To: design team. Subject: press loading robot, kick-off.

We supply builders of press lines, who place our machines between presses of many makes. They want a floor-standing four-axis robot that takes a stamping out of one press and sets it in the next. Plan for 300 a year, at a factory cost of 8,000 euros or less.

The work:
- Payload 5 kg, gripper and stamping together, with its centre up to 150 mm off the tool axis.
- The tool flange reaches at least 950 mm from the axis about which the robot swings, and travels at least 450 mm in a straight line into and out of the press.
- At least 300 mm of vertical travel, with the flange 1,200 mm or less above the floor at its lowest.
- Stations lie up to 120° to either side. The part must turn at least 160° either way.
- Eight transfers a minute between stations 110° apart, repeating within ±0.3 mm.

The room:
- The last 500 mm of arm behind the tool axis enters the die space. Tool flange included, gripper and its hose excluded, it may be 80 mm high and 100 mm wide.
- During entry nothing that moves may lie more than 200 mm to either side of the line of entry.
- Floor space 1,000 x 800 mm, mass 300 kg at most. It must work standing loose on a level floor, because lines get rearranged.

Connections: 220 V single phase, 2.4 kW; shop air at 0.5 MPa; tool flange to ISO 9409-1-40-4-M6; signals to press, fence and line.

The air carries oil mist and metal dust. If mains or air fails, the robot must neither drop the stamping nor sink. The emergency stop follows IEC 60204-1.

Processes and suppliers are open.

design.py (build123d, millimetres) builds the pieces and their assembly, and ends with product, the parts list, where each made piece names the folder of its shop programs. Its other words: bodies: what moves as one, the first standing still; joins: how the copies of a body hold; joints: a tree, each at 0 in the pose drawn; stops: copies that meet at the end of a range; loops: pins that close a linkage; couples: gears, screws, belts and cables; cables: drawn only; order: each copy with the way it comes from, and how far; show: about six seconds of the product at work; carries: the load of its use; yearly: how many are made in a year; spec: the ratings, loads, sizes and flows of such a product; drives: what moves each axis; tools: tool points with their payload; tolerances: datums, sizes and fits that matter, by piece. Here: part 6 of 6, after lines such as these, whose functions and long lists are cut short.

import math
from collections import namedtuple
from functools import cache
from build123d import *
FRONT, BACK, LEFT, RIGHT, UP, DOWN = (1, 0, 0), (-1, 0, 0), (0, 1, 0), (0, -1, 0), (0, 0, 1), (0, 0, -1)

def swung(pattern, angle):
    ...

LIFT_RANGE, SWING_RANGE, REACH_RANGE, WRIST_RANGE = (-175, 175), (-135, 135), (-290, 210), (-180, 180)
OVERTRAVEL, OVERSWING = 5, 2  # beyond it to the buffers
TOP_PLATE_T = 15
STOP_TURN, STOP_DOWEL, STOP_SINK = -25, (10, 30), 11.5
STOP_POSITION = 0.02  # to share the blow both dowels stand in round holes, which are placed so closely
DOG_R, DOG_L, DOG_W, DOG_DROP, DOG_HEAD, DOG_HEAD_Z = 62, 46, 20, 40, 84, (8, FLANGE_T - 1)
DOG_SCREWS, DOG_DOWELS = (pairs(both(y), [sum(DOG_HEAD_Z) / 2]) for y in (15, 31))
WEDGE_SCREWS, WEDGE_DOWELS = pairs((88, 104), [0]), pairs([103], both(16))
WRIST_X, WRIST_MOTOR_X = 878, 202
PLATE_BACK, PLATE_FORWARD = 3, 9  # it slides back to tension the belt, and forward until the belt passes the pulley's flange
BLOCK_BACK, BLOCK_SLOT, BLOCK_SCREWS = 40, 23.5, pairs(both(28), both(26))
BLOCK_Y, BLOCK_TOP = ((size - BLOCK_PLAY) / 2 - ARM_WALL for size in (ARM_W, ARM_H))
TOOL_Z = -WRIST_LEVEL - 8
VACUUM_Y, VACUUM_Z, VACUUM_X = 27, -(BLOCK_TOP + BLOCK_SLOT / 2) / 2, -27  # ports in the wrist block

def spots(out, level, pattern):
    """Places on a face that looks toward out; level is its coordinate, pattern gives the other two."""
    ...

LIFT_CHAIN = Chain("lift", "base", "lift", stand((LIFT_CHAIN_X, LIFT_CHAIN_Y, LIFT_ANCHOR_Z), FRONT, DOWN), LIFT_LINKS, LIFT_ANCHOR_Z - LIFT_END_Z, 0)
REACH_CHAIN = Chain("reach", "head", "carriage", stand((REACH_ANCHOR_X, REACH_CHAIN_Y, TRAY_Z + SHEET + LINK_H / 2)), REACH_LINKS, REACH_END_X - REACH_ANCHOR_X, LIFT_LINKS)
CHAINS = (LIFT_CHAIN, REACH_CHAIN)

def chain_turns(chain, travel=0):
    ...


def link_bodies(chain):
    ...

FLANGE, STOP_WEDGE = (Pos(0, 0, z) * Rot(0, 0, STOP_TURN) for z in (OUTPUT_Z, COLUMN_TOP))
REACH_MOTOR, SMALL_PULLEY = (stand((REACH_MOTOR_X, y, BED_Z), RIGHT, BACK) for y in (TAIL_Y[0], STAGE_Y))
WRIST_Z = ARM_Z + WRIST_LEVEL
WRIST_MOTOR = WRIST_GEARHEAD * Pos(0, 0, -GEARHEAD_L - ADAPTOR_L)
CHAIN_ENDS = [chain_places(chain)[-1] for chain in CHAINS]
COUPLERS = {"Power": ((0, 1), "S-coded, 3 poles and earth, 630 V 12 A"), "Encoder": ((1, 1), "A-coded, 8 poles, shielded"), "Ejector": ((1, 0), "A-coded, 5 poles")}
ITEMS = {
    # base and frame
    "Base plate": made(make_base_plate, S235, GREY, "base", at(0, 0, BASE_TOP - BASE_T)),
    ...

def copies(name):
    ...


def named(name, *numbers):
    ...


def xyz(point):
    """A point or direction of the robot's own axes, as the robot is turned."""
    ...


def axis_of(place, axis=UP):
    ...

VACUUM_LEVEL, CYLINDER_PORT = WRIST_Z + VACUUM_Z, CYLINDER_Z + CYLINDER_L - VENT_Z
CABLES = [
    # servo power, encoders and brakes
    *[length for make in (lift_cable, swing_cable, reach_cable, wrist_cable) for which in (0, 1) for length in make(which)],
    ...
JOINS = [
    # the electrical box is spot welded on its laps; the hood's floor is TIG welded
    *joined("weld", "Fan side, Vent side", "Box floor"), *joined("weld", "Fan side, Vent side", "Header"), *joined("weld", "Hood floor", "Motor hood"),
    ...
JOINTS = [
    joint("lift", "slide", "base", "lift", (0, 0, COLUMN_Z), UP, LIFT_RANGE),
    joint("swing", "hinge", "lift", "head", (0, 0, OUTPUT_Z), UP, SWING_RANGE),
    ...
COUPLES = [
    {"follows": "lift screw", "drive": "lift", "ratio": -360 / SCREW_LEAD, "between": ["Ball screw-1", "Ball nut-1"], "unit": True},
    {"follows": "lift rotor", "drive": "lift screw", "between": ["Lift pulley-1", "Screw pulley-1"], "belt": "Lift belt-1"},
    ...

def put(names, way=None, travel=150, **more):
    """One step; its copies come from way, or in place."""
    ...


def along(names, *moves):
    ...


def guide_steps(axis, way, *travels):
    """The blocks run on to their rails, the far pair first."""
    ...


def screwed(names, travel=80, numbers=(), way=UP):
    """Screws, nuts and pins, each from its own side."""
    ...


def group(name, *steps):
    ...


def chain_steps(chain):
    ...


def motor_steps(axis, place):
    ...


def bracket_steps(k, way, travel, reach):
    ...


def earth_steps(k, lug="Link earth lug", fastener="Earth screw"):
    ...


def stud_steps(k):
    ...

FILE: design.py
# Every screw and nut on a moving link goes in with medium threadlocker; the gear case is greased, and sealed to the top plate with liquid gasket.
ORDER = [step for steps in (
    group("wall", put("Frame wall"), put("Wall dowel", DOWN, 30)),
    group("frame", put("Frame foot"), put("@wall", UP, 30), put("Frame brace", UP, 720), screwed("Frame screw", 130),
          put("Rib dowel", FRONT, 330), put("Rail rib", FRONT, 330)),
    group("feet", put("Foot, Foot pad, Foot stud"), screwed("Foot nut", 110), put("Foot lock nut", UP, 45)),
    put("Base plate"), put("@feet", DOWN, 30), put("Frame dowel", UP, 30), put("@frame", UP, 30), screwed("Frame bolt", 750),
    put("Lift rail", FRONT, 300), screwed("Lift rail screw", 300), guide_steps("Lift", UP, 470, 340),
    group("lift screw", put("Ball screw, Ball nut"), put("Nut block", UP, 330), screwed("Ball nut screw", 40), put("Fixed support, Fixed support rings", DOWN, 100), put("Journal nut", DOWN, 60),
          put("Floating support, Floating support rings", UP, 50), put("Screw key", FRONT, 20), put("Screw pulley", DOWN, 40), screwed("Screw pulley grub", 30)),
    put("@lift screw", FRONT, 320), screwed("Support screw", 300),
    put("Slot liner, Lower liner", BACK, 30), bracket_steps(1, LEFT, 12, 20),
    group("lift motor", put("Motor deck"), put("Lift motor, Lift rotor", UP, 50), screwed("Lift motor screw", 190), put("Lift pulley", DOWN, 40), screwed("Lift pulley grub", 80)),
    put("Deck post", UP, 750), along("Rod deck", (0, 0, 5), (300, 0, 0)), put("@lift motor", UP, 750), put("Lift belt", in_place="wound"), screwed("Deck screw, Floating joint", 750),
    group("swing motor", put("Swing motor, Swing rotor"), put("Motor seal", UP, 50), put("Swing pinion", UP, 40), screwed("Pinion grub", 50)),
    group("gear case", put("Gear case"), put("Case dowel", UP, 20)), group("swing flange", put("Swing flange"), put("Cable tube", DOWN, 20), screwed("Swing dog dowel", 30)),
    # the tube's seal goes on after the tube, in plain view, over the tube's taper
    group("swing drive", put("Top plate"), screwed("Swing stop dowel", 30), put("Reducer case, Reducer output, Reducer input", UP, 40), screwed("Reducer screw", 70), put("Swing gear", DOWN, 30), screwed("Gear screw", 40),
          put("@gear case", DOWN, 40), screwed("Gear case screw", 70), screwed("Grease plug", 70), put("@swing flange", UP, 130), screwed("Swing flange screw", 50), put("Tube seal", DOWN, 20),
          put("@swing motor", DOWN, 50), screwed("Swing motor screw", 200), put("Column dowel-3, Column dowel-4", DOWN, 30)),
    group("lift carriage", put("Lift plate"), screwed("Plate dowel, Lift buffer, Nut nipple", 30), put("Gusset, Cylinder lug", FRONT, 30), put("Shelf", FRONT, 220), screwed("Pedestal screw", 40),
          put("Column dowel-1, Column dowel-2", UP, 30), earth_steps(1)),
    # the carriage goes on to the nut block with its own dowels, which carry it while its screws go in
    along("@lift carriage", (10, 0, 0), (0, 0, 200), (400, 0, 0)), screwed("Lift plate screw", 300), bracket_steps(2, FRONT, 200, 130),
    group("cylinder", put("Air cylinder, Piston rod"), put("Rod nut", DOWN, 30)), along("Nose nut", (0, 0, -80), (300, 0, 0)), put("@cylinder", UP, 650), screwed("Silencer", 200),
    put("Column", UP, 400), along("Column screw", (0, 0, -80), (350, 0, 0)), put("@swing drive", UP, 260), screwed("Top plate screw", 100),
    put("Swing stop", UP, 90), screwed("Swing stop screw", 100), put("Notch grommet", RIGHT, 130),
    along("Top bar", (0, 0, 3), (-120, 0, 0)), screwed("Top bar screw, Top wall screw", 300), chain_steps(LIFT_CHAIN),
    group("panel", put("Panel"), screwed("Panel nut", 20), screwed("Board standoff", 30, way=DOWN), stud_steps(1), put("DIN rail", BACK, 30), screwed("DIN rail screw", 30),
          put("Breaker, Contactor, Terminal strip, Controller, Safety relay, Power supply", BACK, 30),
          put("Large drive, Small drive, Mains filter, Filter terminals, Braking resistor, Interface board", BACK, 200), screwed("Device screw, Board screw", 200)),
    put("Panel spacer", BACK, 30), put("@panel", BACK, 30), screwed("Panel screw", 200),
    group("door", put("Door"), screwed("Door nut", 30), stud_steps(3), put("Lock barrel, Lock insert", BACK, 30), screwed("Lock nut, Door knob", 30), screwed("Knob screw", 30), put("Door gasket", FRONT, 30),
          screwed("Ejector gland, Switch gland, Tank gland", 30), screwed("Gland nut", 30)),
    group("fan side", put("Fan side"), screwed("Fan side nut, Jamb nut", 20)), group("vent side", put("Vent side"), screwed("Vent side nut", 20)),
    group("box", put("Box floor"), stud_steps(2), put("@fan side", RIGHT, 60), put("@vent side", LEFT, 60), put("Header", UP, 110),
          put("Jamb seal-1", LEFT, 40), put("Jamb seal-2", RIGHT, 40),
          screwed("Signal socket, Mains inlet, Fence socket, Isolator handle, Stop button, Side fan guard", 30), screwed("Socket nut, Inlet nut, Fence socket nut", 30), screwed("Isolator, Stop contacts, Side fan", 40, way=DOWN),
          screwed("Fan screw", 30, (5, 6, 7, 8)), put("@door", BACK, 40), put("Jamb leaf, Door leaf", BACK, 30), screwed("Hinge screw", 30), put("Lock tongue", FRONT, 330), screwed("Lock washer", 330), screwed("Lock screw", 330)),
    put("@box", BACK, 220), screwed("Box screw", 330),
    group("air set", put("Dump valve, Dump knob, Air bracket, Filter regulator, Branch block, Balance regulator, Vent valve"), screwed("Gauge", 30, [1])),
    group("air tank", put("Air tank"), screwed("Gauge", 30, [2]), screwed("Safety valve, Drain cock, Pressure switch", 50)), put("@air set", BACK, 40), put("@air tank", BACK, 40), screwed("Air set screw", 130),
    group("shell", put("Shell"), screwed("Shell nut", 20), screwed("Front fan guard", 20), screwed("Front fan", 40, way=DOWN), screwed("Fan screw", 30, (1, 2, 3, 4))),
    put("@shell", FRONT, 380), screwed("Shell screw", 30),
    group("top cover", put("Top cover"), put("Wiper", DOWN, 20)), put("@top cover", UP, 290), along("Roof", (0, 0, 10), (-480, 0, 0)), screwed("Top cover screw", 290),
    group("swing dog", put("Swing dog"), screwed("Swing buffer", 30)), put("Saddle dowel", UP, 30), put("@swing dog", tuple(axis_of(FLANGE, BACK)), 60), screwed("Swing dog screw", 60),
    group("idler", put("Idler"), put("Idler outer ring-1, Idler inner ring-1", LEFT, 20), put("Idler spacer", RIGHT, 30), put("Idler outer ring-2, Idler inner ring-2", RIGHT, 20), screwed("Idler shim", 20)),
    group("end block", put("End block"), put("@idler", BACK, 60), put("Idler axle", LEFT, 80), screwed("Tension screw", 50), screwed("Idler disc", 40), screwed("Idler screw", 40)),
    group("drive shaft", put("Drive shaft"), put("Reach key", FRONT, 20)),
    group("drive block", put("Drive block"), put("Left outer ring, Left inner ring", RIGHT, 80), put("Shaft spacer-1", RIGHT, 80), put("Reach pulley", FRONT, 70), put("@drive shaft", RIGHT, 90), screwed("Reach pulley grub", 50, [1]),
          put("Shaft spacer-2", RIGHT, 60), put("Right outer ring, Right inner ring", RIGHT, 50), put("Bearing keeper, Pulley spacer", RIGHT, 40), screwed("Keeper screw", 30),
          put("Large pulley key", FRONT, 20), put("Large pulley", RIGHT, 30), screwed("Reach pulley grub", 50, [2])),
    group("reach drive", put("Reach plate"), motor_steps("Reach", REACH_MOTOR), put("Small pulley", RIGHT, 30), screwed("Small pulley grub", 40)),
    group("clamp bar", put("Clamp bar"), screwed("Reach buffer", 20)),
    group("module", put("Bed"), put("Bed dowel", DOWN, 30), put("Saddle", DOWN, 30), screwed("Bed screw", 40), put("Saddle grommet", DOWN, 30), screwed("Reach rail", 40, way=FRONT), screwed("Reach rail screw", 40),
          guide_steps("Reach", FRONT, 420, 330), put("@end block", FRONT, 30), screwed("End block screw", 80),
          put("@drive block", BACK, 60), screwed("Drive block screw", 100), put("@reach drive", BACK, 120), put("Reduction belt", in_place="wound"), screwed("Reach plate screw", 40),
          put("Clamp plate", UP, 40), put("Reach belt", in_place="threaded"), put("@clamp bar", UP, 30), screwed("Clamp screw", 40), earth_steps(2),
          put("Rear stop", UP, 30), screwed("Rear stop screw", 30), put("Tray arm", DOWN, 30), screwed("Tray arm screw", 30)),
    put("@module", UP, 30), screwed("Saddle screw", 100),
    screwed("Cheek", 30, way=RIGHT), screwed("Cheek screw", 80), put("Carriage plate", UP, 20), screwed("Carriage screw", 40), put("Arm dowel", UP, 20),
    group("arm", put("Arm"), screwed("Rivet nut", 20)), put("@arm", UP, 30), screwed("Arm screw, Bar screw", 80), screwed("Hole plug", 20), earth_steps(3),
    # the wrist is built on the bench with its endless belt, and slides into the arm's tip; so the belt is changed without touching a bearing's seat
    group("wrist", put("Wrist block"), screwed("Vacuum fitting", 20, (1,)), put("Wrist outer ring-1, Wrist inner ring-1", DOWN, 30), put("Spindle spacer-1", UP, 50), put("Spindle pulley", BACK, 90),
          put("Wrist belt", in_place="wound"), put("Spindle spacer-2", UP, 30), put("Wrist outer ring-2, Wrist inner ring-2", UP, 30), put("Spindle", DOWN, 70), put("Spindle shim", UP, 20), put("Spindle nut", UP, 20),
          screwed("Spindle grub", 50)),
    put("@wrist", FRONT, 780), screwed("Wrist block screw", 30), screwed("Vacuum fitting", 20, (2,)), put("Wrist cap", UP, 20), screwed("Wrist cap screw", 20),
    group("wrist drive", put("Motor plate"), put("Wrist gearhead, Wrist adaptor, Adaptor plug, Wrist carrier, Wrist sun", UP, 50), screwed("Wrist gearhead screw", 50), put("Wrist pulley", DOWN, 50), screwed("Wrist pulley grub", 60),
          motor_steps("Wrist", WRIST_MOTOR)),
    # through the side window the belt's loop is held open while the pulley comes down into it, and is laid between its flanges; then the plate is drawn back
    along("@wrist drive", (PLATE_FORWARD, 0, 0), (0, 0, 60)), screwed("Motor plate screw", 200), screwed("Belt cover", 20), screwed("Belt cover screw", 20),
    put("Arm plug", BACK, 20), put("Hose grommet", UP, 20), put("Ejector", UP, 20), screwed("Ejector screw", 70),
    group("valve box", put("Valve box"), put("Cable grommet", FRONT, 20)), put("@valve box", UP, 100), screwed("Valve box screw", 110), bracket_steps(3, RIGHT, 40, 80),
    put("Tray", BACK, 500), screwed("Tray screw", 60), chain_steps(REACH_CHAIN),
    group("couplers", put("Coupler holder"), put("Hose union", BACK, 30), *[put(f"{name} plug, {name} socket", BACK, 70) for name in COUPLERS]), put("@couplers", UP, 50),
    group("pan", put("Drive pan"), screwed("Pan nut", 20)), group("drive cover", put("Drive cover"), screwed("Cover nut", 20)), group("hood", put("Motor hood"), put("Hood floor", DOWN, 40)),
    group("baffle", put("Baffle"), put("Baffle grommet", UP, 100)), put("Pan spacer", DOWN, 40), put("@baffle", DOWN, 130), put("@pan", DOWN, 30), screwed("Pan screw", 60), put("@drive cover", UP, 130), screwed("Cover screw", 15), put("@hood", LEFT, 200), screwed("Hood screw", 30),
) for step in steps]

# One transfer, without the gripper, which is made for each stamping: into the press, down, grip, up, out, swing to the next station, in while the part turns, down, release, up, out and back.
# Rows: lift, swing, reach, wrist, seconds.
CYCLE = [(0, 0, 200, 0, 0.45), (-100, 0, 200, 0, 0.3), (-100, 0, 200, 0, 0.2), (0, 0, 200, 0, 0.3), (0, 0, -200, 0, 0.65), (100, 110, -200, 0, 0.9),
         (100, 110, 160, -180, 0.8), (0, 110, 160, -180, 0.3), (0, 110, 160, -180, 0.2), (100, 110, 160, -180, 0.3), (100, 110, -130, 0, 0.7), (0, 0, 0, 0, 1.0)]


def show():
    steps, last = [], (0, 0, 0, 0)
    for *goal, seconds in CYCLE:
        count = max(math.ceil(max(abs(goal[k] - last[k]) for k in (0, 2)) / 25), 1)
        times = [seconds * math.acos(1 - 2 * k / count) / math.pi for k in range(count + 1)]
        for k in range(1, count + 1):
            move = {name: round(a + (b - a) * k / count, 3) for name, a, b in zip(("lift", "swing", "reach", "wrist"), last, goal)}
            for chain, travel in ((LIFT_CHAIN, -move["lift"]), (REACH_CHAIN, move["reach"])):
                move.update({body: round(now - drawn, 3) for body, now, drawn in zip(link_bodies(chain), chain_turns(chain, travel), chain_turns(chain)) if not body.endswith((" 4", " 8"))})
            steps.append({"move": move, "seconds": round(times[k] - times[k - 1], 3), "steady": True})
        last = goal
    return steps


def close_pair(places):
    """Two dowel holes that are reamed in one set-up, and measured; each place is a hole's mouth."""
    return {"general": "ISO 2768-mK", "features": [{"at": list((place * Pos(0, 0, -5)).position), "d": STOP_DOWEL[0], "size": "H7", "position": STOP_POSITION} for place in places]}


def bodies():
    found = {"base": []}
    for name, item in ITEMS.items():
        for copy, body in zip(named(name), item.body if isinstance(item.body, list) else [item.body] * len(item.places)):
            found.setdefault(body, []).append(copy)
    return found


if __name__ == "__main__":
    assembly = Compound(children=[
        *copies("Base plate"),  # Base plate
        *copies("Foot"),  # Foot
        *copies("Foot pad"),  # Foot pad
        *copies("Foot stud"),  # Foot stud
        *copies("Foot nut"),  # Foot nut
        *copies("Foot lock nut"),  # Foot lock nut
        *copies("Frame foot"),  # Frame foot
        *copies("Frame wall"),  # Frame wall
        *copies("Rail rib"),  # Rail rib
        *copies("Frame brace"),  # Frame brace
        *copies("Wall dowel"),  # Wall dowel
        *copies("Frame screw"),  # Frame screw
        *copies("Rib dowel"),  # Rib dowel
        *copies("Slot liner"),  # Slot liner
        *copies("Lower liner"),  # Lower liner
        *copies("Frame dowel"),  # Frame dowel
        *copies("Frame bolt"),  # Frame bolt
        *copies("Top bar"),  # Top bar
        *copies("Top bar screw"),  # Top bar screw
        *copies("Top wall screw"),  # Top wall screw
        *copies("Lift rail"),  # Lift rail
        *copies("Lift rail screw"),  # Lift rail screw
        *copies("Lift block"),  # Lift block
        *copies("Lift block cap"),  # Lift block cap
        *copies("Lift nipple"),  # Lift nipple
        *copies("Ball screw"),  # Ball screw
        *copies("Ball nut"),  # Ball nut
        *copies("Nut block"),  # Nut block
        *copies("Ball nut screw"),  # Ball nut screw
        *copies("Fixed support"),  # Fixed support
        *copies("Fixed support rings"),  # Fixed support rings
        *copies("Floating support"),  # Floating support
        *copies("Floating support rings"),  # Floating support rings
        *copies("Journal nut"),  # Journal nut
        *copies("Support screw"),  # Support screw
        *copies("Screw key"),  # Screw key
        *copies("Screw pulley"),  # Screw pulley
        *copies("Screw pulley grub"),  # Screw pulley grub
        *copies("Lift motor"),  # Lift motor
        *copies("Lift rotor"),  # Lift rotor
        *copies("Lift motor screw"),  # Lift motor screw
        *copies("Lift pulley"),  # Lift pulley
        *copies("Lift pulley grub"),  # Lift pulley grub
        *copies("Lift belt"),  # Lift belt
        *copies("Deck post"),  # Deck post
        *copies("Motor deck"),  # Motor deck
        *copies("Rod deck"),  # Rod deck
        *copies("Deck screw"),  # Deck screw
        *copies("Lift plate"),  # Lift plate
        *copies("Lift plate screw"),  # Lift plate screw
        *copies("Plate dowel"),  # Plate dowel
        *copies("Nut nipple"),  # Nut nipple
        *copies("Lift buffer"),  # Lift buffer
        *copies("Shelf"),  # Shelf
        *copies("Gusset"),  # Gusset
        *copies("Cylinder lug"),  # Cylinder lug
        *copies("Pedestal screw"),  # Pedestal screw
        *copies("Air cylinder"),  # Air cylinder
        *copies("Silencer"),  # Silencer
        *copies("Piston rod"),  # Piston rod
        *copies("Floating joint"),  # Floating joint
        *copies("Nose nut"),  # Nose nut
        *copies("Rod nut"),  # Rod nut
        *copies("Column"),  # Column
        *copies("Column screw"),  # Column screw
        *copies("Column dowel"),  # Column dowel
        *copies("Notch grommet"),  # Notch grommet
        *copies("Top plate"),  # Top plate
        *copies("Top plate screw"),  # Top plate screw
        *copies("Grease plug"),  # Grease plug
        *copies("Swing stop"),  # Swing stop
        *copies("Swing stop dowel"),  # Swing stop dowel
        *copies("Swing stop screw"),  # Swing stop screw
        *copies("Reducer case"),  # Reducer case
        *copies("Reducer output"),  # Reducer output
        *copies("Reducer input"),  # Reducer input
        *copies("Reducer screw"),  # Reducer screw
        *copies("Swing gear"),  # Swing gear
        *copies("Gear screw"),  # Gear screw
        *copies("Swing pinion"),  # Swing pinion
        *copies("Pinion grub"),  # Pinion grub
        *copies("Gear case"),  # Gear case
        *copies("Case dowel"),  # Case dowel
        *copies("Gear case screw"),  # Gear case screw
        *copies("Tube seal"),  # Tube seal
        *copies("Swing motor"),  # Swing motor
        *copies("Swing rotor"),  # Swing rotor
        *copies("Swing motor screw"),  # Swing motor screw
        *copies("Motor seal"),  # Motor seal
        *copies("Cable tube"),  # Cable tube
        *copies("Swing flange"),  # Swing flange
        *copies("Swing flange screw"),  # Swing flange screw
        *copies("Swing dog"),  # Swing dog
        *copies("Swing dog dowel"),  # Swing dog dowel
        *copies("Swing dog screw"),  # Swing dog screw
        *copies("Swing buffer"),  # Swing buffer
        *copies("Saddle"),  # Saddle
        *copies("Saddle grommet"),  # Saddle grommet
        *copies("Saddle dowel"),  # Saddle dowel
        *copies("Saddle screw"),  # Saddle screw
        *copies("Bed"),  # Bed
        *copies("Bed dowel"),  # Bed dowel
        *copies("Bed screw"),  # Bed screw
        *copies("Reach rail"),  # Reach rail
        *copies("Reach rail screw"),  # Reach rail screw
        *copies("Reach block"),  # Reach block
        *copies("Reach block cap"),  # Reach block cap
        *copies("Reach nipple"),  # Reach nipple
        *copies("End block"),  # End block
        *copies("End block screw"),  # End block screw
        *copies("Idler"),  # Idler
        *copies("Idler outer ring"),  # Idler outer ring
        *copies("Idler inner ring"),  # Idler inner ring
        *copies("Idler spacer"),  # Idler spacer
        *copies("Idler shim"),  # Idler shim
        *copies("Idler axle"),  # Idler axle
        *copies("Tension screw"),  # Tension screw
        *copies("Idler disc"),  # Idler disc
        *copies("Idler screw"),  # Idler screw
        *copies("Drive block"),  # Drive block
        *copies("Drive block screw"),  # Drive block screw
        *copies("Left outer ring"),  # Left outer ring
        *copies("Left inner ring"),  # Left inner ring
        *copies("Right outer ring"),  # Right outer ring
        *copies("Right inner ring"),  # Right inner ring
        *copies("Bearing keeper"),  # Bearing keeper
        *copies("Keeper screw"),  # Keeper screw
        *copies("Drive shaft"),  # Drive shaft
        *copies("Shaft spacer"),  # Shaft spacer
        *copies("Pulley spacer"),  # Pulley spacer
        *copies("Reach key"),  # Reach key
        *copies("Reach pulley"),  # Reach pulley
        *copies("Large pulley key"),  # Large pulley key
        *copies("Large pulley"),  # Large pulley
        *copies("Reach pulley grub"),  # Reach pulley grub
        *copies("Reach plate"),  # Reach plate
        *copies("Reach plate screw"),  # Reach plate screw
        *copies("Reach motor"),  # Reach motor
        *copies("Reach rotor"),  # Reach rotor
        *copies("Reach motor screw"),  # Reach motor screw
        *copies("Small pulley"),  # Small pulley
        *copies("Small pulley grub"),  # Small pulley grub
        *copies("Reduction belt"),  # Reduction belt
        *copies("Reach belt"),  # Reach belt
        *copies("Rear stop"),  # Rear stop
        *copies("Rear stop screw"),  # Rear stop screw
        *copies("Cheek"),  # Cheek
        *copies("Cheek screw"),  # Cheek screw
        *copies("Carriage plate"),  # Carriage plate
        *copies("Carriage screw"),  # Carriage screw
        *copies("Clamp bar"),  # Clamp bar
        *copies("Clamp plate"),  # Clamp plate
        *copies("Clamp screw"),  # Clamp screw
        *copies("Bar screw"),  # Bar screw
        *copies("Hole plug"),  # Hole plug
        *copies("Reach buffer"),  # Reach buffer
        *copies("Tray arm"),  # Tray arm
        *copies("Tray arm screw"),  # Tray arm screw
        *copies("Tray"),  # Tray
        *copies("Tray screw"),  # Tray screw
        *copies("Coupler holder"),  # Coupler holder
        *copies("Power plug"),  # Power plug
        *copies("Power socket"),  # Power socket
        *copies("Encoder plug"),  # Encoder plug
        *copies("Encoder socket"),  # Encoder socket
        *copies("Ejector plug"),  # Ejector plug
        *copies("Ejector socket"),  # Ejector socket
        *copies("Hose union"),  # Hose union
        *copies("Drive pan"),  # Drive pan
        *copies("Pan nut"),  # Pan nut
        *copies("Baffle"),  # Baffle
        *copies("Baffle grommet"),  # Baffle grommet
        *copies("Pan spacer"),  # Pan spacer
        *copies("Pan screw"),  # Pan screw
        *copies("Drive cover"),  # Drive cover
        *copies("Cover nut"),  # Cover nut
        *copies("Cover screw"),  # Cover screw
        *copies("Motor hood"),  # Motor hood
        *copies("Hood floor"),  # Hood floor
        *copies("Hood screw"),  # Hood screw
        *copies("Arm"),  # Arm
        *copies("Arm dowel"),  # Arm dowel
        *copies("Arm screw"),  # Arm screw
        *copies("Arm plug"),  # Arm plug
        *copies("Wrist block"),  # Wrist block
        *copies("Wrist block screw"),  # Wrist block screw
        *copies("Wrist outer ring"),  # Wrist outer ring
        *copies("Wrist inner ring"),  # Wrist inner ring
        *copies("Spindle"),  # Spindle
        *copies("Spindle spacer"),  # Spindle spacer
        *copies("Spindle pulley"),  # Spindle pulley
        *copies("Spindle grub"),  # Spindle grub
        *copies("Spindle shim"),  # Spindle shim
        *copies("Spindle nut"),  # Spindle nut
        *copies("Wrist cap"),  # Wrist cap
        *copies("Wrist cap screw"),  # Wrist cap screw
        *copies("Vacuum fitting"),  # Vacuum fitting
        *copies("Motor plate"),  # Motor plate
        *copies("Rivet nut"),  # Rivet nut
        *copies("Motor plate screw"),  # Motor plate screw
        *copies("Belt cover"),  # Belt cover
        *copies("Belt cover screw"),  # Belt cover screw
        *copies("Wrist gearhead"),  # Wrist gearhead
        *copies("Wrist adaptor"),  # Wrist adaptor
        *copies("Adaptor plug"),  # Adaptor plug
        *copies("Wrist carrier"),  # Wrist carrier
        *copies("Wrist sun"),  # Wrist sun
        *copies("Wrist gearhead screw"),  # Wrist gearhead screw
        *copies("Wrist motor"),  # Wrist motor
        *copies("Wrist rotor"),  # Wrist rotor
        *copies("Wrist motor screw"),  # Wrist motor screw
        *copies("Wrist pulley"),  # Wrist pulley
        *copies("Wrist pulley grub"),  # Wrist pulley grub
        *copies("Wrist belt"),  # Wrist belt
        *copies("Ejector"),  # Ejector
        *copies("Ejector screw"),  # Ejector screw
        *copies("Hose grommet"),  # Hose grommet
        *copies("Cable grommet"),  # Cable grommet
        *copies("Valve box"),  # Valve box
        *copies("Valve box screw"),  # Valve box screw
        *copies("Chain bracket"),  # Chain bracket
        *copies("Bracket nut"),  # Bracket nut
        *copies("Bracket screw"),  # Bracket screw
        *copies("Chain anchor"),  # Chain anchor
        *copies("Chain end"),  # Chain end
        *copies("Lift cable clamp"),  # Lift cable clamp
        *copies("Reach cable clamp"),  # Reach cable clamp
        *copies("Chain link"),  # Chain link
        *copies("Chain pin"),  # Chain pin
        *copies("Anchor screw"),  # Anchor screw
        *copies("Chain end screw"),  # Chain end screw
        *copies("Shell"),  # Shell
        *copies("Shell nut"),  # Shell nut
        *copies("Shell screw"),  # Shell screw
        *copies("Top cover"),  # Top cover
        *copies("Roof"),  # Roof
        *copies("Wiper"),  # Wiper
        *copies("Top cover screw"),  # Top cover screw
        *copies("Front fan"),  # Front fan
        *copies("Front fan guard"),  # Front fan guard
        *copies("Side fan"),  # Side fan
        *copies("Side fan guard"),  # Side fan guard
        *copies("Fan screw"),  # Fan screw
        *copies("Fan side"),  # Fan side
        *copies("Vent side"),  # Vent side
        *copies("Box floor"),  # Box floor
        *copies("Header"),  # Header
        *copies("Fan side nut"),  # Fan side nut
        *copies("Vent side nut"),  # Vent side nut
        *copies("Box screw"),  # Box screw
        *copies("Door"),  # Door
        *copies("Door gasket"),  # Door gasket
        *copies("Jamb seal"),  # Jamb seal
        *copies("Door knob"),  # Door knob
        *copies("Knob screw"),  # Knob screw
        *copies("Jamb leaf"),  # Jamb leaf
        *copies("Door leaf"),  # Door leaf
        *copies("Jamb nut"),  # Jamb nut
        *copies("Door nut"),  # Door nut
        *copies("Hinge screw"),  # Hinge screw
        *copies("Lock barrel"),  # Lock barrel
        *copies("Lock insert"),  # Lock insert
        *copies("Lock nut"),  # Lock nut
        *copies("Lock tongue"),  # Lock tongue
        *copies("Lock washer"),  # Lock washer
        *copies("Lock screw"),  # Lock screw
        *copies("Signal socket"),  # Signal socket
        *copies("Socket nut"),  # Socket nut
        *copies("Mains inlet"),  # Mains inlet
        *copies("Inlet nut"),  # Inlet nut
        *copies("Fence socket"),  # Fence socket
        *copies("Fence socket nut"),  # Fence socket nut
        *copies("Isolator handle"),  # Isolator handle
        *copies("Isolator"),  # Isolator
        *copies("Stop button"),  # Stop button
        *copies("Stop contacts"),  # Stop contacts
        *copies("Panel"),  # Panel
        *copies("Panel nut"),  # Panel nut
        *copies("Panel spacer"),  # Panel spacer
        *copies("Panel screw"),  # Panel screw
        *copies("Large drive"),  # Large drive
        *copies("Small drive"),  # Small drive
        *copies("Mains filter"),  # Mains filter
        *copies("Filter terminals"),  # Filter terminals
        *copies("Braking resistor"),  # Braking resistor
        *copies("Device screw"),  # Device screw
        *copies("DIN rail"),  # DIN rail
        *copies("DIN rail screw"),  # DIN rail screw
        *copies("Breaker"),  # Breaker
        *copies("Contactor"),  # Contactor
        *copies("Terminal strip"),  # Terminal strip
        *copies("Controller"),  # Controller
        *copies("Safety relay"),  # Safety relay
        *copies("Power supply"),  # Power supply
        *copies("Earth stud"),  # Earth stud
        *copies("Earth lug"),  # Earth lug
        *copies("Earth nut"),  # Earth nut
        *copies("Link earth lug"),  # Link earth lug
        *copies("Earth screw"),  # Earth screw
        *copies("Board standoff"),  # Board standoff
        *copies("Interface board"),  # Interface board
        *copies("Board screw"),  # Board screw
        *copies("Dump valve"),  # Dump valve
        *copies("Dump knob"),  # Dump knob
        *copies("Air bracket"),  # Air bracket
        *copies("Filter regulator"),  # Filter regulator
        *copies("Branch block"),  # Branch block
        *copies("Balance regulator"),  # Balance regulator
        *copies("Vent valve"),  # Vent valve
        *copies("Air tank"),  # Air tank
        *copies("Gauge"),  # Gauge
        *copies("Safety valve"),  # Safety valve
        *copies("Drain cock"),  # Drain cock
        *copies("Pressure switch"),  # Pressure switch
        *copies("Air set screw"),  # Air set screw
        *copies("Ejector gland"),  # Ejector gland
        *copies("Switch gland"),  # Switch gland
        *copies("Tank gland"),  # Tank gland
        *copies("Gland nut"),  # Gland nut
    ])

product = {
    "name": "Four-axis press loading robot, 5 kg",
    "yearly": 300,
    "pieces": {name: item.about for name, item in ITEMS.items()},
    "bodies": bodies(),
    "joins": JOINS,
    "joints": JOINTS,
    "stops": [{"joint": name, "at": end + math.copysign(beyond, end), "between": pair} for name, travel, beyond, *ends in (
        ("lift", LIFT_RANGE, OVERTRAVEL, ["Lift buffer-1", "Rod deck-1"], ["Lift buffer-3", "Top bar-1"]),
        ("swing", SWING_RANGE, OVERSWING, ["Swing buffer-2", "Swing stop-1"], ["Swing buffer-1", "Swing stop-1"]),
        ("reach", REACH_RANGE, OVERTRAVEL, ["Reach buffer-3", "Rear stop-1"], ["Reach buffer-1", "End block-1"])) for end, pair in zip(travel, ends)],
    "loops": [{"between": [link_bodies(chain)[-1], chain.moving], "at": xyz(end.position), "axis": xyz(LEFT)} for chain, end in zip(CHAINS, CHAIN_ENDS)],
    "couples": COUPLES,
    # Motor torque times gearing at 90%; the swing's figures are its reducer's, under what the motor gives. Peaks and speeds are limits set in the drives, within what the belts bear.
    # On its loose feet the controller holds axes that move together to their rated values; with floor anchors in the base plate's four holes they may use their peaks together.
    # Until an emergency stop brakes within what the feet hold, the robot may run only on these anchors.
    # Loose or anchored, the controller caps the axes' joint shaft power at 1.7 kW, which keeps the robot within its 2.4 kW.
    # The air cylinder isn't counted: at 0.4 MPa it lifts 500 N at the top, and 740 N at the bottom, of the 800 N that robot and payload weigh on the screw.
    "drives": [{"joint": "lift", "by": ["Lift motor-1", "Lift rotor-1"], "rated": 890, "peak": 2600, "speed": 1000, "brake": True},
               {"joint": "swing", "by": ["Swing motor-1", "Swing rotor-1"], "rated": 98, "peak": 245, "speed": 227, "brake": True},
               {"joint": "reach", "by": ["Reach motor-1", "Reach rotor-1"], "rated": 160, "peak": 300, "speed": 1000, "brake": True},
               {"joint": "wrist", "by": ["Wrist motor-1", "Wrist rotor-1"], "rated": 20, "peak": 33, "speed": 514}],
    # The payload's centre lies at most 200 mm off the wrist axis. At full reach it then asks 17 N m of the wrist in a steady swing, and 31 N m in an emergency stop: 940 N on a belt that bears 1000, and 19 N m of the gearhead's 24.
    "carries": [{"on": ["Spindle-1"], "newtons": 50}],
    "tools": [{"on": "Spindle-1", "at": xyz((WRIST_X, 0, WRIST_Z + TOOL_Z)), "payload_kg": 5}],
    # Rails: 220 V 16 A from the mains inlet through isolator, breaker, filter and two contactors in series to the four drives; 24 V 5 A from the power supply.
    # Air: dump valve, then filter and regulator at 0.5 MPa for the ejector; a second regulator at 0.4 MPa, check valve and vent valve for tank and cylinder.
    # Locking the dump valve off takes the vent valve's pilot air, and so empties tank and cylinder too; the tank's own gauge shows it.
    # Each lead is made up, and runs in one length from its drive to its motor's plug or to an M12 socket in the tray, which leaves no live pin open; these connectors, 20 mm across at most, pass notch and cable tube one by one.
    # Lift motor (18 A peak) and encoder: Large drive 1, through the frame's lower slot. Its braking resistor's thermal switch drops the first contactor.
    # Swing motor (13 A peak) and encoder: Large drive 2, through the upper slot, the lift chain and the column's notch. The drive's built-in resistor takes the swing's braking energy.
    # Reach motor (8.4 A peak) and encoder: Small drive 1, on through the cable tube. Wrist motor (4.6 A peak; held to 1500 rpm, and so to 200 W) and encoder: Small drive 2, on through the tray's couplers and the reach chain.
    # Brakes of lift, swing and reach (24 V, 1.3 A together): relay K1 of the interface board, fed through two delayed contacts of the safety relay, and read back. The lift's has a lead of its own, the others two cores in their motor's cable.
    # Ejector valves (24 V 0.1 A each): a pulse of K2 sets the vacuum, and only one of K3 ends it, so the grip outlasts a loss of mains or 24 V; its check valve holds it if the air fails. Its vacuum switch: input U1; one cable beside the wrist's.
    # Press permit, in two channels: each runs through an instant contact of the safety relay and a force-guided relay, K4 or K5, which the controller reads back.
    # Ram at top, the tank's pressure switch and line: inputs U2 to U4; without the tank's pressure the controller parks the lift on its brake. "Clear of the die", to the next robot: relay K6.
    # Sockets: press; pendant, with its supply, data, stop and enabling switch; line; fence.
    # Each motor's power cable has an earth core, and a core of its own earths the box, the door, the lift, the head and the arm. A cable of several cores is drawn as one
    # Fans (24 V 0.4 A): the board's fan terminals. Stop button, the pendant's stop and enabling switch, and the fence's switch: two channels each, by a lead of their own straight to the safety relay, which tells the controller.
    # It blocks the press at once and has the drives brake at their peak torque, which stops the swing in 0.2 s; after 0.5 s it drops both contactors and the brakes. If the mains fails, the brakes set at once.
    "cables": CABLES,
    "order": ORDER,
    "show": show(),
    "tolerances": {"Swing flange": close_pair(spots(BACK, -DOG_R, DOG_DOWELS)), "Swing dog": close_pair(spots(FRONT, -DOG_R, DOG_DOWELS)),
                   "Top plate": close_pair(spots(UP, TOP_PLATE_T, swung(WEDGE_DOWELS, STOP_TURN))), "Swing stop": close_pair(spots(DOWN, 0, WEDGE_DOWELS))},
    "spec": {"grams": 250000, "volts": 220, "watts": 2400, "mates": [["Spindle-1", "PCD 40"]],
             "flows": [{"of": "air", "bar": 0.9, "in": xyz((WRIST_X + VACUUM_X, BLOCK_Y + 2, VACUUM_LEVEL)), "out": xyz((WRIST_X - BLOCK_BACK - 2, VACUUM_Y, VACUUM_LEVEL)), "bore": 2}]},
}
